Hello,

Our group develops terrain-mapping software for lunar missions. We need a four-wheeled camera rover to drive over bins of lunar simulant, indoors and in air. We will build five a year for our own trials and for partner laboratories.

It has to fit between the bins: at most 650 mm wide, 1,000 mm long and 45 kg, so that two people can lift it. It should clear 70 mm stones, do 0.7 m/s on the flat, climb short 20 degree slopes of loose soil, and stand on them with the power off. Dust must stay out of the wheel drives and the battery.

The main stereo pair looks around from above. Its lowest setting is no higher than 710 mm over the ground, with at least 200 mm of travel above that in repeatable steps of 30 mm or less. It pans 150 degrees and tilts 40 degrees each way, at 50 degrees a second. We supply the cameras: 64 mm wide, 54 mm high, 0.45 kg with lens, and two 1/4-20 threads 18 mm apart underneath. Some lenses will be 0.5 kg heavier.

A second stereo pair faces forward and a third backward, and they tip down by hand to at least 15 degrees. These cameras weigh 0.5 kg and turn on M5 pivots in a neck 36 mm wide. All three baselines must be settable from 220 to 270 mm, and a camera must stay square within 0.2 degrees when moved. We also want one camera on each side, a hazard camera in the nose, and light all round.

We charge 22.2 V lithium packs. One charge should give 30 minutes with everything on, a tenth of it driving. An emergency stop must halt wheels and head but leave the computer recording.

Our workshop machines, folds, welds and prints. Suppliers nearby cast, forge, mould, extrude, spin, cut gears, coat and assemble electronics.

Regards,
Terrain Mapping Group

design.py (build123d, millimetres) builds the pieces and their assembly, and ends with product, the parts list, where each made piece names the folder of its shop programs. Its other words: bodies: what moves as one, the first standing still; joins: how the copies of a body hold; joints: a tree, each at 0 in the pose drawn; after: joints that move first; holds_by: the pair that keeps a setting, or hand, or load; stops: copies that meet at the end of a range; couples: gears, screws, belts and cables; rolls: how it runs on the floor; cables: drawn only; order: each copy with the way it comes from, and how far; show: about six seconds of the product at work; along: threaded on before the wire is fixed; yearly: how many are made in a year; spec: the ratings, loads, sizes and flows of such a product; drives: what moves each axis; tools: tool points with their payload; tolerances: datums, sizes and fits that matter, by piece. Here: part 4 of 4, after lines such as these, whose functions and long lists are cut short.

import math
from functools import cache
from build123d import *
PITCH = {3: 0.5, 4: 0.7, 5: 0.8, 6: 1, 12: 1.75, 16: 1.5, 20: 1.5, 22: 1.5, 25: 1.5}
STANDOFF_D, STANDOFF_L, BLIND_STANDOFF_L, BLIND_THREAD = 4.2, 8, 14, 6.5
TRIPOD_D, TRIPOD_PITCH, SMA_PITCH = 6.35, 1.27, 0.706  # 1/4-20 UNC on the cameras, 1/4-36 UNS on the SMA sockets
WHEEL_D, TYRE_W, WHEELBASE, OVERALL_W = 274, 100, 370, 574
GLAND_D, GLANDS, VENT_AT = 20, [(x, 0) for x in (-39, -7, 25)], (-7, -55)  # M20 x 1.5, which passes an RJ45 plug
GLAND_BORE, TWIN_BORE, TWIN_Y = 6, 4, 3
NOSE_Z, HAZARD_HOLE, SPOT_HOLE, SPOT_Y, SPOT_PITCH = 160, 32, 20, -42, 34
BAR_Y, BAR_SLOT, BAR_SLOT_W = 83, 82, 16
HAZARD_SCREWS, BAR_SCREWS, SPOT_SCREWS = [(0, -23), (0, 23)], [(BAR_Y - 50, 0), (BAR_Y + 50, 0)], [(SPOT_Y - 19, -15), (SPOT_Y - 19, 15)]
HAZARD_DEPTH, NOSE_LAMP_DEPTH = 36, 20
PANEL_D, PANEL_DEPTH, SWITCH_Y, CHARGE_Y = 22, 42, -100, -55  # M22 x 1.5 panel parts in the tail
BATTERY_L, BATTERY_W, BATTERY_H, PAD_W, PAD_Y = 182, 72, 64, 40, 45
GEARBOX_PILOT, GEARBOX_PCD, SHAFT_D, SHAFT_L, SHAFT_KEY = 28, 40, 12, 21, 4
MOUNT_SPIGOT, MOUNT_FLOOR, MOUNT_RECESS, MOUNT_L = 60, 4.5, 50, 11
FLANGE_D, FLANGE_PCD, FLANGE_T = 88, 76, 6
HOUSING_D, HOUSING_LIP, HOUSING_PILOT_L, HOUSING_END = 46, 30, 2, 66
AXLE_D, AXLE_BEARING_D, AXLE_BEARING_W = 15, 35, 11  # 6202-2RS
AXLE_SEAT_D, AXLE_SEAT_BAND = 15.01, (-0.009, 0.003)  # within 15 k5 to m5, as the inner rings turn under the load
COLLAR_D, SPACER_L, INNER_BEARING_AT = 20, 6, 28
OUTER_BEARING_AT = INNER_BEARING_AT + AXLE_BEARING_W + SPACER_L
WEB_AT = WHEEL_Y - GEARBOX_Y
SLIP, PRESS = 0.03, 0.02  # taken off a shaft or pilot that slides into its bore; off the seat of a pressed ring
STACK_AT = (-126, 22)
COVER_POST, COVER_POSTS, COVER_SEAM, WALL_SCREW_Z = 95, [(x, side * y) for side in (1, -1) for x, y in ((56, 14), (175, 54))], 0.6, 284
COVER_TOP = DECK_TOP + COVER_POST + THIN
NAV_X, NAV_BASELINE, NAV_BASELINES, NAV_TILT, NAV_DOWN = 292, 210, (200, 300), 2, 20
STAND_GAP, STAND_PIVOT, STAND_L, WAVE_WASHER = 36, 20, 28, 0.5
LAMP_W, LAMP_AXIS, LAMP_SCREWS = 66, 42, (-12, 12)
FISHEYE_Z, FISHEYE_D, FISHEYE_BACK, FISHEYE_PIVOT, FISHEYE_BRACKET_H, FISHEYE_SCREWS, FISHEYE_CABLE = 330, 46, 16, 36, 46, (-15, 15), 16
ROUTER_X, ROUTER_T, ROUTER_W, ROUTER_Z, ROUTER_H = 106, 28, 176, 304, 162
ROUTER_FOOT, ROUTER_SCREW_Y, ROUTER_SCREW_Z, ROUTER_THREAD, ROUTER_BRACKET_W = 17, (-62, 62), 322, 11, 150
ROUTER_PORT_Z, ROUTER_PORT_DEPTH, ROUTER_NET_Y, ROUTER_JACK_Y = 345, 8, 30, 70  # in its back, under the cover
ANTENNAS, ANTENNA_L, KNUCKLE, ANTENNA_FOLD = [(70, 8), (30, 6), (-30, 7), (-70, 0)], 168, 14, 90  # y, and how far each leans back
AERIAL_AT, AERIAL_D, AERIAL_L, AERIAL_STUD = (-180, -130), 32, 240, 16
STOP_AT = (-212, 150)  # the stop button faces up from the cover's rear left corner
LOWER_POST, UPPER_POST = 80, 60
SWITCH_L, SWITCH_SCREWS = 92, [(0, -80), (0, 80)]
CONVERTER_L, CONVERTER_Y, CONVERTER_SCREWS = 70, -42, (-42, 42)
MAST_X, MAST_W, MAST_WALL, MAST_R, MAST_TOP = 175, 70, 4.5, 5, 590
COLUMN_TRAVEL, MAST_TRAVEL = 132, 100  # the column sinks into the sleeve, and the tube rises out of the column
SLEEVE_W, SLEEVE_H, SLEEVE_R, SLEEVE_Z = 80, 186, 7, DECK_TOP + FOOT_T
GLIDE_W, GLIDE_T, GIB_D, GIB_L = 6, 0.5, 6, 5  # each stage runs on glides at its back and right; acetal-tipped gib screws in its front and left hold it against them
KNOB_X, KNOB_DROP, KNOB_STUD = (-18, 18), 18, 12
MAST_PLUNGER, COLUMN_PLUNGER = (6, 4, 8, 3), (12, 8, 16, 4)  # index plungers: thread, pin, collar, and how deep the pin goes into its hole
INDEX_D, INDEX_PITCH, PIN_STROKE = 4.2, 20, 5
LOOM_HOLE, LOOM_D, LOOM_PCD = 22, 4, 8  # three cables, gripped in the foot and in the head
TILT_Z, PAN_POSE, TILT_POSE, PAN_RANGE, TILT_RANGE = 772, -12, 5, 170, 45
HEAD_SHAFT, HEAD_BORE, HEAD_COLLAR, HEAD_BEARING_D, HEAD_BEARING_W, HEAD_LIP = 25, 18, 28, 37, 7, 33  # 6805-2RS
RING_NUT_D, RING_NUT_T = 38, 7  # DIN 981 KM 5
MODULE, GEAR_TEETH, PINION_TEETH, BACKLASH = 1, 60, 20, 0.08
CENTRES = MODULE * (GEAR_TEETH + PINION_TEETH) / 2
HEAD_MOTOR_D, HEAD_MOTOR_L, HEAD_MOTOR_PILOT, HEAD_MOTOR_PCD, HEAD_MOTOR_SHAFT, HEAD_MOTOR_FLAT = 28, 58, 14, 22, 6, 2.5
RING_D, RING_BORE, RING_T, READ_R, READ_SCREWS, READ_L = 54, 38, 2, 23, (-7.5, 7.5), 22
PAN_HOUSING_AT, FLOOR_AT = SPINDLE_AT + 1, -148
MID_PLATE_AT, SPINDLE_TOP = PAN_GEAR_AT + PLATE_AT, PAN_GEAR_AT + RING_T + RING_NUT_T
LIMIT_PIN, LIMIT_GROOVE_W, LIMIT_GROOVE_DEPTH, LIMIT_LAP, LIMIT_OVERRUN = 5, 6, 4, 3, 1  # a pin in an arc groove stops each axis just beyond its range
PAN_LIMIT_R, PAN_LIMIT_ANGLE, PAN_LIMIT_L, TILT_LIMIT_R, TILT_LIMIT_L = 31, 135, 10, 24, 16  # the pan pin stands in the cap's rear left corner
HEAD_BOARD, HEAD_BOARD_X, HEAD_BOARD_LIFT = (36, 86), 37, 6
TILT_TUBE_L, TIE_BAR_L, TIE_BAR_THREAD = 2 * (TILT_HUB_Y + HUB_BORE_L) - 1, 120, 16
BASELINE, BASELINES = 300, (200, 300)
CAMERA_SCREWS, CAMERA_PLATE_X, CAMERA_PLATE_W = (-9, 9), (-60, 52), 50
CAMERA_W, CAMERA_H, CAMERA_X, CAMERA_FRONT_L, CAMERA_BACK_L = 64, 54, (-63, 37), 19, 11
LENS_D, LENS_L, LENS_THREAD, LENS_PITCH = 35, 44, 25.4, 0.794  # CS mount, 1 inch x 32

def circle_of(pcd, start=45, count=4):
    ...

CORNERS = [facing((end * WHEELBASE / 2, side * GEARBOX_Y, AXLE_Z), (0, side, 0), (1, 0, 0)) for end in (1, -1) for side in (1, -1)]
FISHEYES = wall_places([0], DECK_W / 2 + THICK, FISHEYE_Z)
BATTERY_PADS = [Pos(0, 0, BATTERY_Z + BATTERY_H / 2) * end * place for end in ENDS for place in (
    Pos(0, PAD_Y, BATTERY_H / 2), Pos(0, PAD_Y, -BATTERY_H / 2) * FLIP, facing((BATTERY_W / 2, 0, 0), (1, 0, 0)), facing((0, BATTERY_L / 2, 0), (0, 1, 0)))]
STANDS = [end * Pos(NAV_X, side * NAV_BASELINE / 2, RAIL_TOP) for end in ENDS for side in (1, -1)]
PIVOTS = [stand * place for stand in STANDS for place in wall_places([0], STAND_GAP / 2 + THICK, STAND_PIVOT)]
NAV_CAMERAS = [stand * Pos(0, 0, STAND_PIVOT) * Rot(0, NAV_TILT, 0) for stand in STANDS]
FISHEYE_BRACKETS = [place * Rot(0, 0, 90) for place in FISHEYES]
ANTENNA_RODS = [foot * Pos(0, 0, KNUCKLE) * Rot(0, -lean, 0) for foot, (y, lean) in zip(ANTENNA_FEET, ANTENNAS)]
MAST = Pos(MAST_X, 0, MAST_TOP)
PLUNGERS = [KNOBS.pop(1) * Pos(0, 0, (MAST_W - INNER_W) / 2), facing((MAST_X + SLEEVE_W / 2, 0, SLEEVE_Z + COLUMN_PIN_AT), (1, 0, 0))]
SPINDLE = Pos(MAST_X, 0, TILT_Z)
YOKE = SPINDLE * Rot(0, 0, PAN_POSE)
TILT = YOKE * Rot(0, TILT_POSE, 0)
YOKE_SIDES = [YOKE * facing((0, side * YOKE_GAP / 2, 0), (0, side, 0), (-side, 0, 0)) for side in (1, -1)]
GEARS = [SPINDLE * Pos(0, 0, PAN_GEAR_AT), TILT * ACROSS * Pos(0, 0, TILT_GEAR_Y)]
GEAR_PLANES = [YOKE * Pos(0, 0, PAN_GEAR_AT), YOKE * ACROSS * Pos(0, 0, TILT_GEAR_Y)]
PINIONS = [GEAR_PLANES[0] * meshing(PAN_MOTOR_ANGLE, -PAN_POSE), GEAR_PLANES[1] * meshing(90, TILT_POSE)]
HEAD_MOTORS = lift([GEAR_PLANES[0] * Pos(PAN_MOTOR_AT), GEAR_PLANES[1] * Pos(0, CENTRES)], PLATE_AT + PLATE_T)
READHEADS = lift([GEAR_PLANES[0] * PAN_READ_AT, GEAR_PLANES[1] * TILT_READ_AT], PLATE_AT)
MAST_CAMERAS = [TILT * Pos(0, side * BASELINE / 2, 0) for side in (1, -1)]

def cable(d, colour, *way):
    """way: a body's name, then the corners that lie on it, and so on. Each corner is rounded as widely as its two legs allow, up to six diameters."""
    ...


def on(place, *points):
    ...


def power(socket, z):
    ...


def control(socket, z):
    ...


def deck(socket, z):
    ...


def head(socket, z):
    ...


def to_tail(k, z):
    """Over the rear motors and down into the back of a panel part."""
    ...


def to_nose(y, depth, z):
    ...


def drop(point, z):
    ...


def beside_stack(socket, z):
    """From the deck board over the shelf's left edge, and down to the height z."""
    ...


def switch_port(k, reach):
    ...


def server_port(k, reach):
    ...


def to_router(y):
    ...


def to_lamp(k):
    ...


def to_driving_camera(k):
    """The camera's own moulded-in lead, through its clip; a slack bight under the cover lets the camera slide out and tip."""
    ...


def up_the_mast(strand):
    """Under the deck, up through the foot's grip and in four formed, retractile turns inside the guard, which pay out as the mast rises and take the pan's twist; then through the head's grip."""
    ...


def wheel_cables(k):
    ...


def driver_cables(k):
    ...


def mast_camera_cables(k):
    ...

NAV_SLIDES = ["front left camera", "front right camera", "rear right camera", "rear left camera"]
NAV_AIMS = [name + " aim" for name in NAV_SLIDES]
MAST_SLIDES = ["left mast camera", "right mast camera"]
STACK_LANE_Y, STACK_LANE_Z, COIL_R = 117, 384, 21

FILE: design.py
CONVERTER_BACK = STACK_AT[0] - CONVERTER_L / 2
HULL_CABLES = [
    cable(8, "red", *power("battery", 186), (110, -70, 150), (110, 83, 125), (BATTERY_W / 2, 83, 125)),  # long enough to lower the hatch and unplug it
    cable(8, "red", *power("main switch", 200), *to_tail(0, 200)),
    cable(2.5, "yellow", *power("thermistor", 180), (96, -42, 170), (96, 66, 140), (56, 83, 140), (BATTERY_W / 2, 83, 140)),
    cable(5, "black", *power("charge", 206), *to_tail(1, 206)),
    cable(5, "red", *power("control", 182), *control("supply", 182)[::-1]),
    cable(3, "black", *control("nose bar", 200), *to_nose(BAR_Y, NOSE_LAMP_DEPTH, 200)),
    cable(3, "black", *control("nose spot", 208), (30, 122, 208), (170, 112, 208), *to_nose(SPOT_Y, NOSE_LAMP_DEPTH, 208)),
    *driver_cables(0), *driver_cables(1), *[lead for k in range(4) for lead in wheel_cables(k)]]
DECK_CABLES = [
    cable(GLAND_BORE, "#b4641e", *power("deck", 192), (*GLANDS[0], 192), (*GLANDS[0], 320), (-100, -40, 320), (-236, -40, 320), (-236, -40, 368), (CONVERTER_BACK, -40, 368)),
    cable(6, "#c8962a", *deck("supply", 388), (-228, 40, 378), (-228, -4, 368), (CONVERTER_BACK, -4, 368)),
    cable(4.5, "#a01c28", *deck("server", 386), (-238, 84, 386), (-238, 84, 432), *server_port(5, 18)),
    cable(4.5, "black", *deck("switch", 378), (-206, 64, 378), (-206, 64, 288), (STACK_AT[0] - SWITCH_L / 2, 64, 288)),
    cable(3, "grey", *deck("serial", 398), (-210, 30, 398), *server_port(3, 22)),
    cable(4, "black", *switch_port(13, 28), (-52, 46, 332), (-220, 52, 332), *server_port(4, 32)),
    cable(4, "black", (*AERIAL_AT, COVER_TOP - 12), (*AERIAL_AT, 330), (-216, -58, 330), (-216, -58, 400), *server_port(0, 28)),
    cable(4, "grey", *control("bus", 205), (GLANDS[1][0], -TWIN_Y, 205), (GLANDS[1][0], -TWIN_Y, 333), (-30, STACK_LANE_Y, 333), *beside_stack("bus", 333)[::-1]),
    cable(4, "yellow", *control("stop", 194), (GLANDS[1][0], TWIN_Y, 194), (GLANDS[1][0], TWIN_Y, 306), (-40, STOP_AT[1], 300), *drop((*STOP_AT, COVER_TOP - PANEL_DEPTH), 300)),
    cable(GLAND_BORE, "blue", *switch_port(9, 30), (-10, -18, 312), (*GLANDS[2], 312), (*GLANDS[2], 205), (70, -10, 205), (170, -10, 205), *to_nose(0, HAZARD_DEPTH, 205)),
    cable(3, "black", *beside_stack("router", 327), (10, STACK_LANE_Y, 327), *to_router(ROUTER_JACK_Y)),
    cable(4, "blue", *switch_port(12, 50), *to_router(ROUTER_NET_Y)),
    cable(3.5, "black", *beside_stack("lamp 1", 321), (150, STACK_LANE_Y, 321), (232, 40, 296), (262, 0, 296), *to_lamp(0)),
    cable(3.5, "black", *beside_stack("lamp 2", 304), (-204, STACK_LANE_Y, 304), (-240, 30, 300), (-264, 0, 300), *to_lamp(1)),
    cable(3.5, "black", *beside_stack("lamp 3", 315), (-30, STACK_LANE_Y, 315), (0, 45, 345), (0, 45, 388), *to_lamp(2)),
    cable(3.5, "black", *beside_stack("lamp 4", 309), (8, STACK_LANE_Y, 309), (8, -45, 345), (4, -45, 388), *to_lamp(3)),
    cable(4, "blue", *switch_port(6, 100), *to_driving_camera(0)),
    cable(4, "blue", *switch_port(2, 26), (-48, -30, 289), (-10, -80, 281), *to_driving_camera(1)),
    cable(4, "blue", *switch_port(0, 28), (-52, -104, 278), *to_driving_camera(2)),
    cable(4, "blue", *switch_port(7, 28), (-52, 120, 278), *to_driving_camera(3)),
    *[cable(4, "blue", *switch_port(port, 40), *on(place, (0, 0, -50), (0, 0, FISHEYE_PIVOT - FISHEYE_BACK))) for port, place in zip((15, 8), FISHEYES)]]
HEAD_CABLES = [
    cable(LOOM_D, "black", *beside_stack("head", 340), (-16, STACK_LANE_Y, 340), (20, 96, 336), (18, 20, 304), (24, 20, 258), *up_the_mast(0), (MAST_X + LOOM_PCD / 2, 0, TILT_Z - 62), *head("loom", -62)[:0:-1]),
    *mast_camera_cables(0), *mast_camera_cables(1),
    cable(3, "red", *head("pan motor", -20), *drop(*on(HEAD_MOTORS[0], (0, 0, HEAD_MOTOR_L)), TILT_Z - 20)),
    cable(3, "red", *head("tilt motor", -CENTRES), *on(HEAD_MOTORS[1], (HEAD_MOTOR_D / 2 - 2, 0, HEAD_MOTOR_L - 5))),
    cable(2.5, "grey", *head("pan encoder", -76), *on(YOKE, (64, READ_R, -76), (64, READ_R, MID_PLATE_AT - 4)), *on(READHEADS[0], (0, -READ_L / 2, -4))),
    cable(2.5, "grey", *head("tilt encoder", 26), *on(YOKE, (-READ_R, -4, 26)), *on(READHEADS[1], (0, -26, -4), (0, -READ_L / 2, -4)))]
CABLES = HULL_CABLES + DECK_CABLES + HEAD_CABLES


# ================================================================ The product
def ids(name, count, batch=0):
    """The names of count copies of a piece; batch 1 gives the next count, and so on."""
    return [f"{name}-{batch * count + k + 1}" for k in range(count)]


def each(k, *names):
    return [f"{name}-{k + 1}" for name in names]


def way(place, vector=(0, 0, 1)):
    return [round(v, 6) for v in (place * Pos(vector)).position - place.position]


def spot(place, point=(0, 0, 0)):
    return [round(v, 3) for v in (place * Pos(point)).position]


def put(names, side=(0, 0, 1), travel=40):
    return {"put": [names] if isinstance(names, str) else names, "from": list(side), "travel": travel}


def lowered(names, *moves):
    """Into the open tub from above, then these moves backward."""
    return {"put": [names] if isinstance(names, str) else names, "path": [*map(list, moves), [0, 0, 170]]}


def built(name, first, steps, side=(0, 0, 1), travel=200):
    """A group that is built on the bench, then put in."""
    return [{"group": name, "steps": [{"put": first}, *steps]}, put("@" + name, side, travel)]


def made(name, material, finish):
    return {name: {"folder": name.lower().replace(" ", "_"), "material": material, "finish": finish}}


def thread(d, start, end, male=False, pitch=None):
    return {"male": male, "d": d, "pitch": pitch or PITCH[d], "from": list(start), "to": list(end)}


def unit(name, finish, grams, material="ABS", threads=()):
    return {"bought": name, "finish": finish, "material": material, "grams": grams, **({"threads": list(threads)} if threads else {})}


def face_threads(d, points, depth):
    return [thread(d, (x, y, 0), (x, y, depth)) for x, y in points]


def side_threads(d, y, depth):
    return [thread(d, (0, side * y, 0), (0, side * (y - depth), 0)) for side in (1, -1)]


SHEET, BAR, STEEL, STAINLESS = "aluminium 5052-H32", "aluminium 6061-T6", "steel C45", "stainless steel 303"
BLACK, BLUE, DARK, BRIGHT = "#1c1c1f paint", "#16277f paint", "#232326 anodised", "aluminium"
MADE = [(SHEET, BLACK, ["Tub", "Nose panel", "Tail panel", "Hatch", "Lid", "Deck", "Bridge", "Rim half"]),
        (SHEET, DARK, ["Lamp arm", "Camera stand", "Fisheye bracket", "Router bracket", "Camera bracket", "Camera plate"]),
        (SHEET, BLUE, ["Left front cover", "Right front cover", "Rear cover"]),
        (SHEET, BRIGHT, ["Battery clamp", "Stack shelf", "Camera rail"]),
        (BAR, BLUE, ["Mast foot", "Mast sleeve"]),
        (BAR, DARK, ["Motor mount", "Axle housing", "Wheel hub", "Bearer", "Mast column", "Mast cap", "Pan housing", "Yoke floor", "Yoke side", "Tilt hub", "Camera riser"]),
        (BAR, BRIGHT, ["Outer spacer", "Mast tube", "Spindle", "Pan spacer", "Spindle spacer", "Mid plate", "Motor plate", "Yoke tie", "Tilt tube"]),
        ("aluminium 7075-T6", "#55524a hard anodised", ["Gear"]),
        (STEEL, "blackened steel", ["Axle"]),
        (STAINLESS, "stainless steel", ["Inner spacer", "Seal sleeve", "Pinion"]),
        ("PA12", BLUE, ["Front hood", "Rear hood"]),
        ("PA12", "grey plastic", ["Loom guard"]),
        ("acrylic", "clear", ["Nose window"]),
        ("foam", "black foam", ["Lid gasket", "Hatch gasket", "Battery pad"]),
        ("FR4", "green plastic", ["Power board", "Control board", "Deck board", "Head board"])]
STANDARD = {"CLINCH M4": ["Flange nut", "Floor nut", "Deck nut", "Shelf nut", "Arm nut", "Bridge nut"], "CLINCH M5": ["Wall nut", "Lid nut"], "CLINCH M6": ["Stand nut"],
            "STUD M4x12": ["Stud"], "STANDOFF M3x8": ["Standoff"], "ISO10511 M4": ["Clamp nut"], "ISO7089 M4": ["Riser washer"], "ISO7089 M6": ["Stand washer"], "DIN137 M5": ["Pivot washer"],
            "ISO7380 M3x6": ["Board screw"], "ISO7380 M3x8": ["Driver screw"], "ISO7380 M3x12": ["Nose screw", "Readhead screw", "Hood screw"],
            "ISO7380 M4x12": ["Lid screw", "Router screw"],
            "ISO7380 M4x10": ["Hatch screw", "Equipment screw", "Converter screw", "Rail screw", "Arm screw", "Bracket screw", "Cover screw", "Bridge screw", "Server screw", "Post screw"],
            "ISO7380 M5x10": ["Pivot screw", "Lamp screw", "Fisheye screw"], "ISO7380 M5x25": ["Deck screw"], "ISO7380 M6x12": ["Stand screw"],
            "ISO4762 M3x4": ["Stop screw"], "ISO4762 M4x12": ["Gearbox screw"], "ISO4762 M4x16": ["Floor screw"], "ISO4762 M4x10": ["Riser screw"], "ISO4762 M5x20": ["Housing screw"],
            "ISO4762 M6x16": ["End screw", "Wheel screw", "Foot screw"], "ISO10642 M3x10": ["Hub screw"], "ISO10642 M3x12": ["Plate screw", "Motor screw"], "ISO10642 M3x20": ["Yoke screw"],
            "ISO10642 M4x10": ["Cap screw"], "ISO10642 M4x16": ["Spindle screw"], "ISO4026 M3x4": ["Pinion set screw"], "ISO4026 M4x10": ["Hub set screw"],
            "ISO10642 M3x16": ["Side screw"], "ISO10642 M5x20": ["Tie screw"], "TAPPING 2.9x13": ["Guard screw"], "ISO2338 3x10": ["Dowel"], "ISO2338 5x10": ["Riser pin", "Pan stop pin"], "ISO2338 6x12": ["Stand pin"],
            "BEARING 6202": ["Axle bearing inner ring", "Axle bearing outer ring"], "BEARING 6805": ["Head bearing inner ring", "Head bearing outer ring"]}
WHEEL_MOTOR = "DC gear motor 52 mm, 24 V 80 W, 81:1, 60 rpm, 8.5 N m, with 0.1 N m power-off brake (24 V 4 W) and quadrature encoder"
HEAD_MOTOR = "DC gear motor 28 mm, 12 V 6 W, 139:1, 30 rpm, 1 N m"
TYRE, LAMP, NAV_CAMERA, MAST_CAMERA = "knobby tyre 274 x 100 with foam insert", "work lamp, LED, 12 V 12 W, with stirrup", "network camera, 5.1 mm lens, PoE 4 W, with fixed lead and RJ45 plug", "low-light box camera, CS mount, PoE 6 W"
ROUTER, ANTENNA, RING_ENCODER = "wireless router 12 V 10 W", "whip antenna 2.4 GHz, SMA, with friction hinge", "absolute magnetic ring encoder 54 mm, 17 bit, 5 V"
PLUNGER_UNITS = [f"spring index plunger M{d}, pin {pin}, with knurled knob" for d, pin, collar, depth in (MAST_PLUNGER, COLUMN_PLUNGER)]
GIB_SCREW = unit("set screw M6x5 with acetal tip", "blackened steel", 0.7, STEEL, [thread(GIB_D, (0, 0, 0), (0, 0, -MAST_WALL), True)])
GLAND_THREAD = [thread(GLAND_D, (0, 0, 0), (0, 0, -9), True)]
PANEL_THREAD = [thread(PANEL_D, (0, 0, 0), (0, 0, -14), True)]
UNITS = {
    "Hazard camera": unit("hazard camera module, PoE 3 W, with fixed lead and RJ45 plug", "black plastic", 90, threads=face_threads(3, HAZARD_SCREWS, -8)),
    "Nose light bar": unit("light bar, LED, 24 V 5 W", "white plastic", 70, threads=face_threads(3, BAR_SCREWS, -8)),
    "Nose spot lamp": unit("twin LED spot lamp 24 V 3 W", "white plastic", 50, threads=face_threads(3, SPOT_SCREWS, -8)),
    "Stop button": unit("emergency stop mushroom switch 22 mm, latching, 24 V 3 A", "#c0281e plastic", 55, threads=PANEL_THREAD),
    "Main switch": unit("rotary battery switch 22 mm, 48 V 50 A", "black plastic", 60, threads=PANEL_THREAD),
    "Charge socket": unit("charging socket 22 mm, 3 pole, female, 10 A", "black plastic", 30, threads=PANEL_THREAD),
    "Panel nut": unit("lock nut M22x1.5", "nickel", 8, "brass C360", [thread(PANEL_D, (0, 0, 0), (0, 0, 5))]),
    "Lock nut": unit("lock nut M16x1.5", "nickel", 6, "brass C360", [thread(AERIAL_STUD, (0, 0, 0), (0, 0, 5))]),
    "Gland": unit("split cable gland M20x1.5 for leads with plugs, slit insert for 6 mm", "black plastic", 9, "PA6", GLAND_THREAD),
    "Twin gland": unit("split cable gland M20x1.5 for leads with plugs, slit insert for 2 x 4 mm", "black plastic", 9, "PA6", GLAND_THREAD),
    "Vent": unit("pressure-relief vent M20x1.5 with dust-tight breathing membrane, opens at 5 kPa", "black plastic", 5, "PA6", GLAND_THREAD),
    "Gland nut": unit("lock nut M20x1.5", "black plastic", 2, "PA6", [thread(GLAND_D, (0, 0, 0), (0, 0, 5))]),
    "Battery": unit("lithium polymer battery in hard case, 22.2 V 10 Ah, XT60 female, with protection board (cuts charging at 45 C and discharge at 60 C) and thermistor lead", "#2c4f9e plastic", 1500),
    "Limiter": unit("spacer washer 4.3x8x2", "aluminium", 0.2, BAR),
    "Blind standoff": unit("blind self-clinching standoff M3x14", "zinc steel", 1.2, "mild steel S235", [thread(3, (0, 0, BLIND_STANDOFF_L), (0, 0, BLIND_STANDOFF_L - BLIND_THREAD))]),
    "Motor driver": unit("dual motor driver 24 V 2 x 12 A with heat sink, addressed packet serial, current read-back, adjustable current limit", "aluminium", 90, BAR),
    "Wheel motor": unit(WHEEL_MOTOR, "steel", 1320, STEEL, face_threads(4, circle_of(GEARBOX_PCD, 0), -10)),
    "Wheel motor shaft": unit(WHEEL_MOTOR, "steel", 40, STEEL),
    "Axle circlip": {**unit("circlip DIN 472 35x1.5", "blackened steel", 3, "spring steel"), "flexible": True},
    "Pan circlip": {**unit("circlip DIN 472 37x1.5", "blackened steel", 4, "spring steel"), "flexible": True},
    "Lip seal": unit("shaft seal DIN 3760 20x35x7", "black rubber", 8, "rubber NBR"),
    "Key": unit("parallel key DIN 6885 A 5x5x18", "steel", 3, STEEL),
    "End washer": unit("wide washer ISO 7094 M6, 6.6x22x2", "zinc steel", 6, "mild steel S235"),
    "Tyre": unit(TYRE, "black rubber", 1150, "rubber NR"),
    "Tyre insert": unit(TYRE, "dark grey foam", 120, "foam"),
    "Network switch": unit("PoE network switch, 16 ports, 12 V 50 W", "dark grey paint", 420, "steel DC01"),
    "Lower post": unit("hexagon spacer M4x80, tapped both ends", "aluminium", 9, BAR, [thread(4, (0, 0, 0), (0, 0, 12)), thread(4, (0, 0, LOWER_POST), (0, 0, LOWER_POST - 12))]),
    "Cover post": unit("hexagon spacer M4x95, tapped both ends", "aluminium", 10, BAR, [thread(4, (0, 0, 0), (0, 0, 12)), thread(4, (0, 0, COVER_POST), (0, 0, COVER_POST - 12))]),
    "Upper post": unit("hexagon spacer M4x60 with stud", "aluminium", 7, BAR, [thread(4, (0, 0, 0), (0, 0, -8), True), thread(4, (0, 0, UPPER_POST), (0, 0, UPPER_POST - 12))]),
    "Board post": unit("hexagon spacer M3x6 with stud", "brass", 1, "brass C360", [thread(3, (0, 0, 0), (0, 0, -6), True), thread(3, (0, 0, HEAD_BOARD_LIFT), (0, 0, 1))]),
    "Converter": unit("DC-DC converter 24 V to 12 V 20 A", "aluminium", 270, "aluminium A380"),
    "Server": unit("embedded computer on carrier board with cooler, 12 V 30 W", "black plastic", 330, "FR4"),
    "Router": unit(ROUTER, "#4c4c52 plastic", 380, threads=[thread(4, (-ROUTER_T / 2, y, ROUTER_SCREW_Z - ROUTER_Z), (ROUTER_THREAD - ROUTER_T / 2, y, ROUTER_SCREW_Z - ROUTER_Z)) for y in ROUTER_SCREW_Y]),
    "Antenna socket": unit(ROUTER, "brass", 2, "brass C360", [thread(TRIPOD_D, (0, 0, 0), (0, 0, 7), True, SMA_PITCH)]),
    "Antenna": unit(ANTENNA, "#3a3a3e plastic", 5, threads=[thread(TRIPOD_D, (0, 0, 0), (0, 0, 7), False, SMA_PITCH)]),
    "Antenna rod": unit(ANTENNA, "#3a3a3e plastic", 9),
    "Aerial": unit("radome antenna with spring foot and radio modem, USB, M16 stud", "black plastic", 140, threads=[thread(AERIAL_STUD, (0, 0, 0), (0, 0, -12), True)]),
    "Driving camera": unit(NAV_CAMERA, "white paint", 430, "aluminium A380", side_threads(5, STAND_GAP / 2, 10)),
    "Driving camera front": unit(NAV_CAMERA, "black plastic", 70),
    "Driving camera glass": unit(NAV_CAMERA, "clear", 3, "glass"),
    "Fisheye camera": unit("fisheye network camera, 1.7 mm lens, PoE 3 W, with fixed lead and RJ45 plug", "black paint", 110, "aluminium A380", side_threads(5, FISHEYE_D / 2 + 1, 10)),
    "Lamp": unit(LAMP, "black paint", 260, "aluminium A380", face_threads(5, [(0, y) for y in LAMP_SCREWS], 8)),
    "Lamp reflector": unit(LAMP, "chrome", 12, "PC"),
    "Lamp lens": unit(LAMP, "clear", 7, "PC"),
    "Mast knob": unit("knurled thumb screw M4x12 with acetal tip, head 20", "stainless steel", 17, STAINLESS, [thread(4, (0, 0, KNOB_STUD), (0, 0, 0), True)]),
    "Sleeve screw": GIB_SCREW,
    "Column screw": GIB_SCREW,
    "Sleeve glide": unit("self-adhesive glide tape 6 x 0.5, 54 long", "black plastic", 0.2, "PA6"),
    "Column glide": unit("self-adhesive glide tape 6 x 0.5, 80 long", "black plastic", 0.3, "PA6"),
    "Mast plunger": unit(PLUNGER_UNITS[0], "stainless steel", 3, STAINLESS, [thread(MAST_PLUNGER[0], (0, 0, 0), (0, 0, -MAST_WALL), True)]),
    "Mast pin": unit(PLUNGER_UNITS[0], "stainless steel", 17, STAINLESS),
    "Column plunger": unit(PLUNGER_UNITS[1], "blackened steel", 10, STEEL, [thread(COLUMN_PLUNGER[0], (0, 0, 0), (0, 0, -MAST_WALL), True)]),
    "Column pin": unit(PLUNGER_UNITS[1], "blackened steel", 22, STEEL),
    "Diamond pin": unit("diamond locating pin, hardened and ground, shank 3 m6 x 5, head 3.97 x 6", "steel", 0.7, "tool steel O1"),
    "Tilt stop pin": unit("hardened dowel pin ISO 8734 5 m6 x 16", "steel", 2.5, "tool steel O1"),
    "Gear key": unit("parallel key DIN 6885 A 4x4x10", "steel", 1, STEEL),
    "Spindle nut": unit("slotted ring nut DIN 981 KM 5, M25x1.5", "steel", 28, STEEL, [thread(HEAD_SHAFT, (0, 0, 0), (0, 0, RING_NUT_T))]),
    "Wave spring": unit("wave washer for a 37 mm ball bearing, 3 high when free, 60 N at 1.5", "steel", 1, "spring steel"),
    "Bearing shim": unit("shim washer 31x36.8x1.5", "steel", 4, "mild steel S235"),
    "Tie bar": unit("hexagon spacer M5x120, tapped both ends", "aluminium", 17, BAR, [thread(5, (0, 0, 0), (0, 0, TIE_BAR_THREAD)), thread(5, (0, 0, TIE_BAR_L), (0, 0, TIE_BAR_L - TIE_BAR_THREAD))]),
    "Head motor": unit(HEAD_MOTOR, "steel", 150, STEEL, face_threads(3, circle_of(HEAD_MOTOR_PCD, 0), 8)),
    "Head motor shaft": unit(HEAD_MOTOR, "steel", 7, STEEL),
    "Encoder ring": unit("magnetic ring for " + RING_ENCODER, "dark grey plastic", 14, "stainless steel 430"),
    "Readhead": unit("readhead for " + RING_ENCODER, "black plastic", 4, threads=face_threads(3, [(0, y) for y in READ_SCREWS], -7)),
    "Hood grommet": unit("rubber grommet 20 x 16 x 3", "black rubber", 2, "rubber EPDM"),
    "Loom grip": unit("slit rubber cable insert 22 mm, three holes of 4", "black rubber", 3, "rubber EPDM"),
    "Cable clip": unit("self-adhesive cable clip, 4 mm", "black plastic", 1, "PA6"),
    "Bridge grommet": unit("slit rubber grommet 16 x 12 x 3", "black rubber", 1, "rubber EPDM"),
    "Spindle bush": unit("nylon cable bush 18 x 16 x 12", "white plastic", 1, "PA6"),
    "Camera screw": unit("socket cap screw 1/4-20 x 1/2", "steel", 6, STAINLESS, [thread(TRIPOD_D, (0, 0, 0), (0, 0, -12.7), True, TRIPOD_PITCH)]),
    "Mast camera": unit(MAST_CAMERA, "#c9cacf paint", 260, "aluminium A380", [thread(TRIPOD_D, (x, 0, -CAMERA_H / 2), (x, 0, 8 - CAMERA_H / 2), False, TRIPOD_PITCH) for x in CAMERA_SCREWS]),
    "Mast camera front": unit(MAST_CAMERA, "black paint", 60, "aluminium A380", [thread(LENS_THREAD, (0, 0, CAMERA_FRONT_L), (0, 0, CAMERA_FRONT_L - 10), False, LENS_PITCH)]),
    "Mast camera back": unit(MAST_CAMERA, "black plastic", 40),
    "Lens": unit("lens 60 mm, CS mount", "black paint", 80, BAR, [thread(LENS_THREAD, (0, 0, 0), (0, 0, -4), True, LENS_PITCH)]),
}

WHEELS = ["front left wheel", "front right wheel", "rear left wheel", "rear right wheel"]
ABOVE, BELOW, AHEAD, BEHIND, LEFT, RIGHT = (0, 0, 1), (0, 0, -1), (1, 0, 0), (-1, 0, 0), (0, 1, 0), (0, -1, 0)
YOKE_LEFT, YOKE_RIGHT, YOKE_AHEAD, YOKE_BEHIND = [way(YOKE, v) for v in (LEFT, RIGHT, AHEAD, BEHIND)]
TILT_UP, TILT_DOWN, TILT_AHEAD = [way(TILT, v) for v in (ABOVE, BELOW, AHEAD)]


def wheel_body(k):
    return (each(k, "Wheel motor shaft", "Axle", "Inner spacer", "Seal sleeve", "Key", "Wheel hub", "End washer", "End screw", "Tyre", "Tyre insert", "Rim half")
            + each(k + 4, "Rim half") + ids("Axle bearing inner ring", 2, k) + ids("Wheel screw", 4, k))


def wheel_drive_steps(k):
    out, inward = way(CORNERS[k]), way(CORNERS[k], BELOW)
    inner, outer = [each(2 * k + n, "Axle bearing inner ring", "Axle bearing outer ring") for n in (0, 1)]
    return [*built(f"gearmotor {k + 1}", each(k, "Wheel motor", "Wheel motor shaft"), [put(each(k, "Motor mount"), out), put(ids("Gearbox screw", 4, k), out)], out, 160),
            *built(f"axle unit {k + 1}", each(k, "Axle housing"), [
                put(inner, out, 50), put(each(k, "Outer spacer"), out), put(each(k, "Axle"), inward, 90), put(each(k, "Inner spacer"), out, 60), put(outer, out, 50),
                put(each(k, "Axle circlip"), out), put(each(k, "Seal sleeve"), out), put(each(k, "Lip seal"), out), put(each(k, "Key"), AHEAD, 20)], out, 40),
            put(ids("Housing screw", 4, k), out), put(each(k, "Wheel hub"), out), put(each(k, "End washer"), out), put(each(k, "End screw"), out)]


def wheel_steps(k):
    out, inward = way(CORNERS[k]), way(CORNERS[k], BELOW)
    return [*built(f"wheel {k + 1}", each(k, "Tyre", "Tyre insert"), [put(each(k + 4, "Rim half"), inward, 60), put(each(k, "Rim half"), out, 60)], out, 90),
            put(ids("Wheel screw", 4, k), out, 60)]


def lamp_steps(k):
    return [put(ids("Arm nut", 2, k), BELOW, 10),
            *built(f"lamp {k + 1}", each(k, "Lamp", "Lamp reflector", "Lamp lens"), [put(each(k, "Lamp arm"), BELOW, 80), put(ids("Lamp screw", 2, k), BELOW, 15)]),
            put(ids("Arm screw", 2, k))]


def driving_camera_steps(k):
    pivots = [put(each(n, name), way(PIVOTS[n])) for n in (2 * k, 2 * k + 1) for name in ("Pivot washer", "Pivot screw")]
    return [*built(f"driving camera {k + 1}", each(k, "Camera stand"), [put(each(k, "Stand nut")), put(ids("Stand pin", 2, k), BELOW), put(each(k, "Driving camera", "Driving camera front", "Driving camera glass")), *pivots]),
            put(each(k, "Stand washer"), BELOW), put(each(k, "Stand screw"), BELOW)]


def fisheye_steps(k):
    out, pivots = way(FISHEYES[k]), ids("Fisheye screw", 2, k)
    return [put(ids("Bridge nut", 2, k), way(FISHEYES[k], BELOW), 10), put(each(k, "Bridge grommet"), out), put(each(k, "Fisheye bracket"), out), put(ids("Bracket screw", 2, k), out, 60), put(each(k, "Fisheye camera"), out),
            put(pivots[0], way(FISHEYE_BRACKETS[k], LEFT)), put(pivots[1], way(FISHEYE_BRACKETS[k], RIGHT))]


def head_drive_steps(k):
    """Gearmotor, pinion and readhead on their plate."""
    motor_side, gear_side = way(GEAR_PLANES[k]), way(GEAR_PLANES[k], BELOW)
    return [put(each(k, "Head motor", "Head motor shaft"), motor_side), put(ids("Motor screw", 4, k), gear_side), put(each(k, "Pinion"), gear_side),
            put(each(k, "Pinion set screw"), way(PINIONS[k], AHEAD), 10), put(each(k, "Readhead"), gear_side), put(ids("Readhead screw", 2, k), motor_side)]


def gear_steps(k, side, *pins):
    return [put(each(k, "Gear key"), way(GEARS[k], AHEAD), 10), *built(f"gear {k + 1}", each(k, "Gear"), [*[put(pin, side) for pin in pins], put(each(k, "Encoder ring"), way(GEARS[k]))], side, 60)]


def head_bearing(k):
    return each(k, "Head bearing inner ring", "Head bearing outer ring")


def bearing_seat_steps(k):
    inside = way(YOKE_SIDES[k], BELOW)
    return [put(("Wave spring-1", "Bearing shim-1")[k], inside), put(head_bearing(k + 2), inside)]


def pin_pair(k):
    return each(k, "Dowel", "Diamond pin")


def yoke_steps():
    """Built up from its right side, on which each part finds its seat or its pins; then lowered onto the floor's pins."""
    drives = [put("Loom grip-2"), put(pin_pair(1)), put(pin_pair(2), YOKE_LEFT), put(pin_pair(3), YOKE_RIGHT), *head_drive_steps(0),
              *built("tilt drive", ["Motor plate-1"], head_drive_steps(1)), put(ids("Plate screw", 2), BELOW), put(ids("Board post", 4)), put("Head board-1"), put(ids("Board screw", 4, 3))]
    return [put(pin_pair(0)), *built("yoke", ["Yoke side-2"], [
        *bearing_seat_steps(1), *built("tilt shaft", ["Tilt tube-1"], gear_steps(1, YOKE_RIGHT, "Tilt stop pin-1"), YOKE_LEFT, 40), *built("head drives", ["Mid plate-1"], drives, YOKE_LEFT, 120),
        *built("yoke tie", ["Yoke tie-1"], [put("Dowel-5", YOKE_LEFT), put("Dowel-6", YOKE_RIGHT)], YOKE_LEFT, 20), put(ids("Yoke screw", 4, 1), YOKE_RIGHT),
        *built("left side", ["Yoke side-1"], bearing_seat_steps(0), YOKE_LEFT, 40), put(ids("Yoke screw", 4), YOKE_LEFT),
        *built("right hub", ["Tilt hub-2"], [put("Tie bar-1", YOKE_LEFT), put("Tie screw-2", YOKE_RIGHT)], YOKE_RIGHT, 140),
        put("Tilt hub-1", YOKE_LEFT), put(ids("Hub set screw", 2), TILT_AHEAD, 20), put("Tie screw-1", YOKE_LEFT)], ABOVE, 60), put(ids("Side screw", 4), BELOW, 20)]


def mast_camera_steps(k):
    out = way(YOKE_SIDES[k])
    return [put(each(k, "Camera bracket"), out), put(ids("Hub screw", 4, k), out),
            *built(f"mast camera {k + 1}", each(k, "Mast camera", "Mast camera front", "Mast camera back"), [
                put(each(k, "Lens"), TILT_AHEAD), put(each(k, "Camera plate"), TILT_DOWN), put(each(k, "Camera riser"), TILT_DOWN), put(ids("Camera screw", 2, k), TILT_DOWN, 60),
                put(ids("Riser pin", 2, k), TILT_DOWN)], TILT_UP, 60),
            put(ids("Riser washer", 2, k), TILT_DOWN), put(ids("Riser screw", 2, k), TILT_DOWN)]


HULL_ORDER = [
    {"put": ["Tub-1"]}, put("Nose panel-1", AHEAD, 100), put("Tail panel-1", BEHIND, 100),
    *[lowered(ids("Flange nut", 4, k), (0, 0, -10), (0, -side * 30, 0)) for k, side in enumerate((1, -1))],
    *[lowered(ids("Flange nut", 2, 4 + k), (0, 0, -10), (-end * 30, 0, 0)) for k, end in enumerate((1, -1))],
    *[lowered(ids("Wall nut", 4, k), way(CORNERS[k], (0, 0, -40)), (-CORNERS[k].position.X / 2, 0, 0)) for k in range(4)], put(ids("Floor nut", 12), ABOVE, 180),
    *[lowered(name, (-60, 0, 0), (-60, -30, 0)) for name in each(0, "Nose window", "Nose spot lamp", "Hazard camera", "Nose light bar")], put(ids("Nose screw", 6), AHEAD),
    put(each(0, "Main switch", "Charge socket"), BEHIND, 60), lowered(ids("Panel nut", 2), (120, 0, 0)),
    *[step for k in range(4) for step in wheel_drive_steps(k)],
    put("Lid gasket-1"), put(ids("Limiter", 12)), *built("lid", ["Lid-1"], [put(ids("Lid nut", 6), BELOW), put(ids("Blind standoff", 16), ABOVE, 20),
                                                                 put([*ids("Gland", 2), "Twin gland-1", "Vent-1"]), put(ids("Gland nut", 4), BELOW)]), put(ids("Lid screw", 12)),
    *[step for k in range(4) for step in wheel_steps(k)]]
DECK_ORDER = [
    put(ids("Bearer", 2)),
    *built("deck", ["Deck-1"], [put(ids("Deck nut", 12) + ids("Stud", 12)[4:], BELOW), put(ids("Deck nut", 6, 2), RIGHT, 10), put(ids("Deck nut", 6, 3), LEFT, 10)]),
    put(ids("Deck screw", 6)),
    *built("mast base", ["Mast foot-1"], [put("Mast sleeve-1"), *built("loom guard", ["Loom guard-1"], [put("Loom grip-1", ABOVE, 170)]), put(ids("Guard screw", 2), BELOW), put(ids("Sleeve glide", 4), ABOVE, 60)]),
    put(ids("Foot screw", 4)), put(ids("Cover post", 4), ABOVE, 15), put(ids("Cable clip", 4)),
    put("Network switch-1"), *built("router", ["Router-1", *ids("Antenna socket", 4)], [put("Router bracket-1", BEHIND), put(ids("Router screw", 2), BEHIND)]), put(ids("Equipment screw", 4)),
    put(ids("Lower post", 4)),
    *built("stack shelf", ["Stack shelf-1"], [put(ids("Shelf nut", 2) + ids("Standoff", 4), BELOW), put(each(0, "Converter", "Deck board")), put(ids("Converter screw", 2) + ids("Board screw", 4, 2))]),
    put(ids("Upper post", 4)), put("Server-1"), put(ids("Server screw", 4)),
    *[step for k in range(2) for step in built(f"rail {k + 1}", each(k, "Camera rail"), [*lamp_steps(k), *driving_camera_steps(2 * k), *driving_camera_steps(2 * k + 1)])],
    put(ids("Rail screw", 8)),
    *built("bridge", ["Bridge-1"], [*lamp_steps(2), *lamp_steps(3), *fisheye_steps(0), *fisheye_steps(1)]), put(ids("Bridge screw", 2), LEFT), put(ids("Bridge screw", 2, 1), RIGHT),
    *built("column", ["Mast column-1"], [put(ids("Column glide", 4), ABOVE, 90)]), put("Stop screw-2", LEFT, 15), put(ids("Sleeve screw", 4), AHEAD, 15), put(ids("Sleeve screw", 4, 1), LEFT, 15),
    put(each(0, "Column plunger", "Column pin"), AHEAD, 15)]

HEAD_ORDER = [
    *built("head", ["Mast tube-1"], [
        *built("mast cap", ["Mast cap-1"], [put("Pan stop pin-1")], ABOVE, 40), put(ids("Cap screw", 2), LEFT), put(ids("Cap screw", 2, 1), RIGHT),
        *built("spindle", ["Spindle-1"], [put("Spindle bush-1"), put("Spindle bush-2", BELOW)]), put(ids("Spindle screw", 4)),
        *built("pan bearing", ["Pan housing-1"], [put(head_bearing(0), BELOW, 50), put(each(0, "Pan spacer", "Spindle spacer"), BELOW, 50), put(head_bearing(1), BELOW), put("Pan circlip-1", BELOW),
                                                  put("Yoke floor-1"), put(ids("Floor screw", 4))]),
        *gear_steps(0, ABOVE), put("Spindle nut-1"), *yoke_steps(),
        put("Front hood-1", YOKE_AHEAD, 80), *built("rear hood", ["Rear hood-1"], [put("Hood grommet-1", YOKE_BEHIND)], YOKE_BEHIND, 80),
        put(ids("Hood screw", 4), YOKE_LEFT), put(ids("Hood screw", 4, 1), YOKE_RIGHT), *mast_camera_steps(0), *mast_camera_steps(1)], ABOVE, 300),
    put("Stop screw-1", BEHIND, 15), put(ids("Column screw", 4), AHEAD, 15), put(ids("Column screw", 4, 1), LEFT, 15), put(each(0, "Mast plunger", "Mast pin"), LEFT),
    put("Mast knob-1", LEFT), put(ids("Mast knob", 3)[1:], RIGHT), *[put(each(k, "Antenna", "Antenna rod"), ABOVE, 8) for k in range(4)]]
SERVICE_ORDER = [  # last in, so first out: with the rover on blocks, these come off while deck, mast and head stay on
    put(ids("Motor driver", 2) + each(0, "Power board", "Control board"), BELOW, 160), put(ids("Driver screw", 8) + ids("Board screw", 8), BELOW, 160),
    *built("hatch", ["Hatch-1"], [put(ids("Stud", 4), BELOW, 15), put("Hatch gasket-1"), put(ids("Limiter", 12, 1)),
                                  *built("battery", ["Battery-1"], [put(name, way(pad), 10) for name, pad in zip(ids("Battery pad", 8), BATTERY_PADS)]),
                                  put("Battery clamp-1", ABOVE, 80), put(ids("Clamp nut", 4), ABOVE, 80)], BELOW, 80), put(ids("Hatch screw", 12), BELOW, 15),
    *[{"put": names, "path": [[0, 0, up], [0, side * 200, up]]} for k, (hand, side) in enumerate((("Left", 1), ("Right", -1))) for names, up in (([f"{hand} front cover-1"], 10), (ids("Post screw", 2, k), 12))],
    *built("rear cover", ["Rear cover-1"], [put(each(0, "Aerial", "Stop button"), ABOVE, 60), put(["Lock nut-1", "Panel nut-3"], BELOW, 50)]), put(ids("Cover screw", 4), LEFT), put(ids("Cover screw", 4, 1), RIGHT)]

CLINCHED = [("Tub-1", ids("Flange nut", 8) + ids("Wall nut", 16) + ids("Floor nut", 12)), ("Nose panel-1", ids("Flange nut", 2, 4)), ("Tail panel-1", ids("Flange nut", 2, 5)),
            ("Hatch-1", ids("Stud", 4)), ("Lid-1", ids("Lid nut", 6) + ids("Blind standoff", 16)), ("Deck-1", ids("Deck nut", 24) + ids("Stud", 12)[4:]),
            ("Stack shelf-1", ids("Shelf nut", 2) + ids("Standoff", 4)), ("Camera rail-1", ids("Arm nut", 2)), ("Camera rail-2", ids("Arm nut", 2, 1)),
            ("Bridge-1", ids("Arm nut", 4, 1) + ids("Bridge nut", 4)), *[(f"Camera stand-{k + 1}", each(k, "Stand nut")) for k in range(4)]]
PINNED = [("Yoke floor-1", pin_pair(0)), *[("Mid plate-1", pin_pair(k)) for k in (1, 2, 3)], ("Yoke tie-1", ids("Dowel", 2, 2)), ("Mast cap-1", ["Pan stop pin-1"]), ("Gear-2", ["Tilt stop pin-1"]),
          *[(f"Camera stand-{k + 1}", ids("Stand pin", 2, k)) for k in range(4)], *[(f"Camera riser-{k + 1}", ids("Riser pin", 2, k)) for k in range(2)]]
BASELINE_SLIDES = [(name, "frame", stand, way(stand, (0, side, 0)), [(b - NAV_BASELINE) / 2 for b in NAV_BASELINES], f"Stand screw-{k + 1}", ids("Stand pin", 2, k)[::side], f"Camera rail-{k // 2 + 1}")
                   for k, (name, stand, side) in enumerate(zip(NAV_SLIDES, STANDS, (1, -1, 1, -1)))]
BASELINE_SLIDES += [(name, "tilt frame", camera, way(camera, (0, side, 0)), [(b - BASELINE) / 2 for b in BASELINES], f"Riser washer-{2 * k + 1}", ids("Riser pin", 2, k)[::side], f"Camera bracket-{k + 1}")
                    for k, (name, camera, side) in enumerate(zip(MAST_SLIDES, MAST_CAMERAS, (1, -1)))]
FOLDS = {f"antenna {k + 1}": ANTENNA_FOLD - lean for k, (y, lean) in enumerate(ANTENNAS)}

product = {
    "name": "Lunar terrain-mapping test rover",
    "yearly": 5,
    "pieces": {**{name: entry for material, finish, names in MADE for piece in names for name, entry in made(piece, material, finish).items()},
               **{name: {"bought": size} for size, names in STANDARD.items() for name in names}, **UNITS},
    "bodies": {
        "frame": ["Tub-1"],
        **{name: wheel_body(k) for k, name in enumerate(WHEELS)},
        **{name: each(k, "Camera stand", "Stand nut", "Stand washer", "Stand screw") + ids("Stand pin", 2, k) for k, name in enumerate(NAV_SLIDES)},
        **{name: each(k, "Driving camera", "Driving camera front", "Driving camera glass") + ids("Pivot washer", 2, k) + ids("Pivot screw", 2, k) for k, name in enumerate(NAV_AIMS)},
        **{name: each(k, "Antenna rod") for k, name in enumerate(FOLDS)},
        "column": each(0, "Mast column", "Mast plunger") + ["Stop screw-2"] + ids("Mast knob", 3) + ids("Column glide", 4) + ids("Column screw", 8),
        "mast pin": ["Mast pin-1"],
        "column pin": ["Column pin-1"],
        "mast": each(0, "Mast tube", "Stop screw", "Mast cap", "Pan stop pin", "Spindle", "Spindle spacer", "Gear", "Gear key", "Spindle nut", "Encoder ring") + ids("Cap screw", 4) + ids("Spindle screw", 4)
        + ids("Spindle bush", 2) + ids("Head bearing inner ring", 2),
        "yoke": each(0, "Pan housing", "Pan spacer", "Pan circlip", "Yoke floor", "Mid plate", "Motor plate", "Yoke tie", "Head board", "Front hood", "Rear hood", "Hood grommet", "Wave spring", "Bearing shim") + ["Loom grip-2"]
        + ids("Head bearing outer ring", 4) + ids("Floor screw", 4) + ids("Plate screw", 2) + ids("Head motor", 2) + ids("Motor screw", 8) + ids("Readhead", 2) + ids("Readhead screw", 4) + ids("Dowel", 6)
        + ids("Diamond pin", 4) + ids("Board post", 4) + ids("Board screw", 4, 3) + ids("Yoke side", 2) + ids("Yoke screw", 8) + ids("Side screw", 4) + ids("Hood screw", 8),
        "pan pinion": each(0, "Head motor shaft", "Pinion", "Pinion set screw"),
        "tilt pinion": each(1, "Head motor shaft", "Pinion", "Pinion set screw"),
        "tilt frame": ["Tilt tube-1", "Tie bar-1", "Tilt stop pin-1"] + ids("Tie screw", 2) + each(1, "Gear", "Gear key", "Encoder ring") + ids("Head bearing inner ring", 2, 1) + ids("Tilt hub", 2) + ids("Hub set screw", 2)
        + ids("Camera bracket", 2) + ids("Hub screw", 8),
        **{name: each(k, "Camera riser", "Camera plate", "Mast camera", "Mast camera front", "Mast camera back", "Lens") + ids("Riser pin", 2, k) + ids("Riser washer", 2, k) + ids("Riser screw", 2, k) + ids("Camera screw", 2, k)
           for k, name in enumerate(MAST_SLIDES)}},
    "joins": [
        ["Nose panel-1", "Tub-1", "weld"], ["Tail panel-1", "Tub-1", "weld"], ["Mast sleeve-1", "Mast foot-1", "weld"],  # TIG; the hull's bend reliefs are welded shut too
        *[[nut, sheet, "press"] for sheet, nuts in CLINCHED for nut in nuts],  # clinched: the sheet flows into a groove under each head
        *[[seal, housing, "press"] for seal, housing in zip(ids("Lip seal", 4), ids("Axle housing", 4))],
        *[[ring, axle, "press"] for k, axle in enumerate(ids("Axle", 4)) for ring in ids("Axle bearing inner ring", 2, k)],  # with a tube that bears on the inner ring
        *[[clip, housing, "snap"] for clip, housing in zip(ids("Axle circlip", 4) + ["Pan circlip-1"], ids("Axle housing", 4) + ["Pan housing-1"])],
        *[[pin, part, "press"] for part, pins in PINNED for pin in pins],
        *[[glide, tube, "glue"] for tube, name in (("Mast sleeve-1", "Sleeve glide"), ("Mast column-1", "Column glide")) for glide in ids(name, 4)],
        *[[limiter, "Hatch-1", "glue"] for limiter in ids("Limiter", 12, 1)],  # so that they stay on the hatch when it comes off
        *[[ring, gear, "glue"] for ring, gear in zip(ids("Encoder ring", 2), ids("Gear", 2))],
        *[[bush, "Spindle-1", "glue"] for bush in ids("Spindle bush", 2)],
        *[[grommet, wall, "snap"] for grommet, wall in zip(["Hood grommet-1", *ids("Bridge grommet", 2)], ["Rear hood-1", "Bridge-1", "Bridge-1"])],
        ["Loom grip-1", "Loom guard-1", "press"], ["Loom grip-2", "Mid plate-1", "press"], *[[clip, "Deck-1", "glue"] for clip in ids("Cable clip", 4)],
        *[[a, b, "glue"] for k in range(4) for a, b in (each(k, "Driving camera glass", "Driving camera front"), each(k, "Driving camera front", "Driving camera"), each(k, "Lamp lens", "Lamp"))],
        *[[f"Tyre-{k % 4 + 1}", rim, "glue"] for k, rim in enumerate(ids("Rim half", 8))],  # at the beads, as a tyre without air pressure needs
        ["Nose window-1", "Nose panel-1", "glue"],  # a bead of silicone, which seals the openings
        *[[pad, "Battery-1", "glue"] for pad in ids("Battery pad", 8)]],
    # Every screw in metal takes medium threadlocker, and so does the spindle's nut, but for knobs, clamp screws and the hatch's screws; it also seals those in the hull, and sealant lies under each motor mount
    "joints": [
        *[{"name": name, "type": "hinge", "on": "frame", "moves": name, "at": spot(corner, (0, 0, WEB_AT)), "axis": [0, 1, 0]} for name, corner in zip(WHEELS, CORNERS)],
        {"name": "column height", "type": "slide", "on": "frame", "moves": "column", "at": [MAST_X, 0, SLEEVE_Z + SLEEVE_H], "axis": [0, 0, 1], "range": [-COLUMN_TRAVEL, 0], "after": {**FOLDS, "column pin": PIN_STROKE},
         "holds_by": ["Sleeve screw-1", "Mast column-1"]},
        {"name": "mast height", "type": "slide", "on": "column", "moves": "mast", "at": spot(MAST), "axis": [0, 0, 1], "range": [0, MAST_TRAVEL], "after": {"mast pin": PIN_STROKE},
         "holds_by": ["Mast knob-1", "Mast tube-1"]},
        # Each stage rests on its plunger's pin, in steps of 20 and 23.5. The gib screws are set to a drag of 80 N, so that the 52 N above them stay put while a pin is out
        *[{"name": name.lower() + " pin", "type": "slide", "on": on, "moves": name.lower() + " pin", "at": spot(place), "axis": way(place), "range": [0, PIN_STROKE], "holds_by": each(0, name + " pin", name + " plunger")}
          for name, on, place in zip(("Mast", "Column"), ("column", "frame"), PLUNGERS)],
        # Pan and tilt have the controller's ranges; their stop pins meet the ends of their grooves just beyond, and guard the loom
        {"name": "pan", "type": "hinge", "on": "mast", "moves": "yoke", "at": spot(SPINDLE, (0, 0, FLOOR_AT)), "axis": [0, 0, 1], "range": [-PAN_RANGE - PAN_POSE, PAN_RANGE - PAN_POSE]},
        {"name": "tilt", "type": "hinge", "on": "yoke", "moves": "tilt frame", "at": spot(YOKE), "axis": YOKE_LEFT, "range": [-TILT_RANGE - TILT_POSE, TILT_RANGE - TILT_POSE]},
        *[{"name": name, "type": "hinge", "on": "yoke", "moves": name, "at": spot(pinion), "axis": way(pinion)} for name, pinion in zip(("pan pinion", "tilt pinion"), PINIONS)],
        *[{"name": name, "type": "slide", "on": on, "moves": name, "at": spot(place), "axis": axis, "range": travel, "holds_by": [screw, rail]}
          for name, on, place, axis, travel, screw, pins, rail in BASELINE_SLIDES],
        *[{"name": name, "type": "hinge", "on": NAV_SLIDES[k], "moves": name, "at": spot(NAV_CAMERAS[k]), "axis": way(STANDS[k], LEFT), "range": [-NAV_TILT, NAV_DOWN - NAV_TILT],
           "holds_by": [f"Pivot screw-{2 * k + 1}", f"Camera stand-{k + 1}"]} for k, name in enumerate(NAV_AIMS)],
        *[{"name": name, "type": "hinge", "on": "frame", "moves": name, "at": spot(ANTENNA_RODS[k]), "axis": [0, -1, 0], "range": [fold - ANTENNA_FOLD, fold], "holds_by": each(k, "Antenna rod", "Antenna")}
          for k, (name, fold) in enumerate(FOLDS.items())]],
    "stops": [
        {"joint": "column height", "at": -COLUMN_TRAVEL, "between": ["Mast column-1", "Mast foot-1"]}, {"joint": "column height", "at": 0, "between": ["Stop screw-2", "Mast sleeve-1"]},
        *[{"joint": name, "at": end, "between": each(k, "Driving camera", "Camera stand")} for k, name in enumerate(NAV_AIMS) for end in (-NAV_TILT, NAV_DOWN - NAV_TILT)],
        {"joint": "mast height", "at": 0, "between": ["Mast cap-1", "Mast column-1"]}, {"joint": "mast height", "at": MAST_TRAVEL, "between": ["Stop screw-1", "Mast column-1"]},
        *[{"joint": name, "at": end * (reach + LIMIT_OVERRUN + math.degrees((LIMIT_GROOVE_W - LIMIT_PIN) / 2 / r)) - pose, "between": pair} for end in (-1, 1) for name, reach, r, pose, pair in (
            ("pan", PAN_RANGE, PAN_LIMIT_R, PAN_POSE, ["Pan housing-1", "Pan stop pin-1"]), ("tilt", TILT_RANGE, TILT_LIMIT_R, TILT_POSE, ["Tilt stop pin-1", "Yoke side-2"]))],
        *[{"joint": name, "at": end, "between": [pin, rail]} for name, on, place, axis, travel, screw, pins, rail in BASELINE_SLIDES for end, pin in zip(travel, pins)]],
    "couples": [{"follows": "pan pinion", "drive": "pan", "ratio": GEAR_TEETH / PINION_TEETH, "between": ["Pinion-1", "Gear-1"]},
                {"follows": "tilt pinion", "drive": "tilt", "ratio": -GEAR_TEETH / PINION_TEETH, "between": ["Pinion-2", "Gear-2"]}],
    # Wheels: 8.5 N m at 55 rpm on 22.2 V, 0.79 m/s. A 20 degree slope of loose soil asks 9 to 13 N m of the downhill pair: a short climb, under the peak, which the control board times by the currents.
    # Each brake holds 8 N m at its wheel, where that slope asks 17 of all four; the front pair slips below the 24 N m that would pitch the rover over there.
    # Beyond 10 degrees, by its inertial sensor, the control board keeps to 0.25 m/s and 0.5 m/s2: 1.2 J, where tipping takes 2. Head: 1 N m at 30 rpm through 3:1 spur gears.
    "drives": [*[{"joint": name, "by": each(k, "Wheel motor", "Wheel motor shaft"), "rated": 8.5, "peak": 15, "speed": 330, "brake": True} for k, name in enumerate(WHEELS)],
               *[{"joint": name, "by": each(k, "Head motor", "Head motor shaft"), "rated": 2.7, "peak": 5, "speed": 60} for k, name in enumerate(("pan", "tilt"))]],
    "tools": [{"on": f"Lens-{k + 1}", "at": spot(camera, (CAMERA_X[1] + CAMERA_FRONT_L + LENS_L, 0, 0)), "payload_kg": 0.5} for k, camera in enumerate(MAST_CAMERAS)],  # room for long lenses
    "rolls": {"along": [1, 0, 0], "wheels": [[name, f"Tyre-{k + 1}"] for k, name in enumerate(WHEELS)]},
    # Rails. 22.2 V from the 10 Ah pack, through the power board's 40 A maxi fuse and the main switch (2 x 4 mm2 each), feeds:
    #   FRONT and REAR, 22.2 V, 8.8 A rated and 15.6 A peak each: a 30 A relay, a 20 A fuse and 2 x 2.5 mm2 to each dual driver, precharged through 100 ohm;
    #   CONTROL, 22.2 V 1.2 A, 3 A fuse, in a lead of 5 x 0.5 mm2: the control board, its 5 V 1 A regulator, both nose lamps (2 x 0.5 mm2 each) and the stop button (2 x 0.5 mm2);
    #   RUN, 22.2 V 0.8 A, from CONTROL through the stop button and the control board's latch: the coils of both drive relays and of the head's relay, the precharge and the four brakes;
    #   DECK, 22.2 V 8 A and 10 A on a flat pack, 15 A fuse, 2 x 1.5 mm2 through a gland to the converter.
    # The pack is charged in place, through the tail's socket and a 10 A fuse ahead of the main switch; the socket's third pole gives the charger the pack's thermistor.
    # 12 V 13.6 A from the converter, through the deck board's fuses: server 2.5 A, network switch 4.2 A, four lamps 4 A on two MOSFETs, router 0.8 A, and head 2.1 A peak behind its relay.
    # 48 V PoE from the network switch: nine cameras, one lead each, 40 W in all. The aerial's modem takes 5 V from the server's USB.
    # Wheel motors (4.4 A): a channel of the front or rear driver each, 2 x 1.5 mm2. Four cores to each driver carry ENABLE and packet serial, which sets a limit of 7.8 A a channel and reads the currents back.
    # Six cores from the control board to each motor serve its encoder (5 V) and its brake (0.17 A, released by a MOSFET while ENABLE is high).
    # Head motors (0.5 A, 1 A peak): a DRV8871 each on the head board, 2 x 0.25 mm2. Readheads: 5 V SSI, four cores to the head board, which also triggers both cameras.
    # The server commands the control board and the head board over RS-485; the bus lead also takes RUN to the deck. When the link is lost for 0.5 s, the control board ramps down and drops ENABLE.
    # The stop button drops the latch: wheels and head lose their supply, ENABLE is grounded and the brakes close. Releasing it starts nothing. Only the operator's new start command
    # pulls the latch in, and only if both drivers' rails read dead; the relays close after 0.5 s of precharge, with all speeds at zero. The server's cooler has the only fan.
    "cables": CABLES,
    "tolerances": {"Axle": {"datums": [[0, (AXLE_D + COLLAR_D) / 4, INNER_BEARING_AT], [0, AXLE_SEAT_D / 2, OUTER_BEARING_AT]],
                            "features": [{"at": [0, 0, OUTER_BEARING_AT], "d": AXLE_SEAT_D, "size": list(AXLE_SEAT_BAND), "ra": 0.8}]},
                   "Axle housing": {"datums": [[0, FLANGE_PCD / 2, MOUNT_L], [0, MOUNT_RECESS / 2 - SLIP, MOUNT_L - HOUSING_PILOT_L / 2]],
                                    "features": [{"at": [0, 0, OUTER_BEARING_AT], "d": AXLE_BEARING_D, "size": "H7"}]}},
    "order": HULL_ORDER + DECK_ORDER + HEAD_ORDER + SERVICE_ORDER,
    "show": [{"move": {"mast pin": PIN_STROKE}, "seconds": 0.2}, {"move": {"mast height": 3 * INDEX_PITCH, "pan": -PAN_POSE, **{name: -25 for name in MAST_SLIDES}, **{name: 10 - NAV_TILT for name in NAV_AIMS}}, "seconds": 0.8},
             {"move": {"mast pin": 0}, "seconds": 0.2}, {"move": {"roll": 500}, "seconds": 1.3}, {"light": True, "seconds": 0.3},
             {"move": {"pan": 100, "tilt": 25}, "seconds": 1.5}, {"move": {"pan": -80, "tilt": -25}, "seconds": 3}, {"move": {"roll": 0, "pan": -PAN_POSE, "tilt": 0}, "seconds": 1.5}],
    "spec": {"size": [None, OVERALL_W, None], "grams": 33000, "volts": 22.2},
}
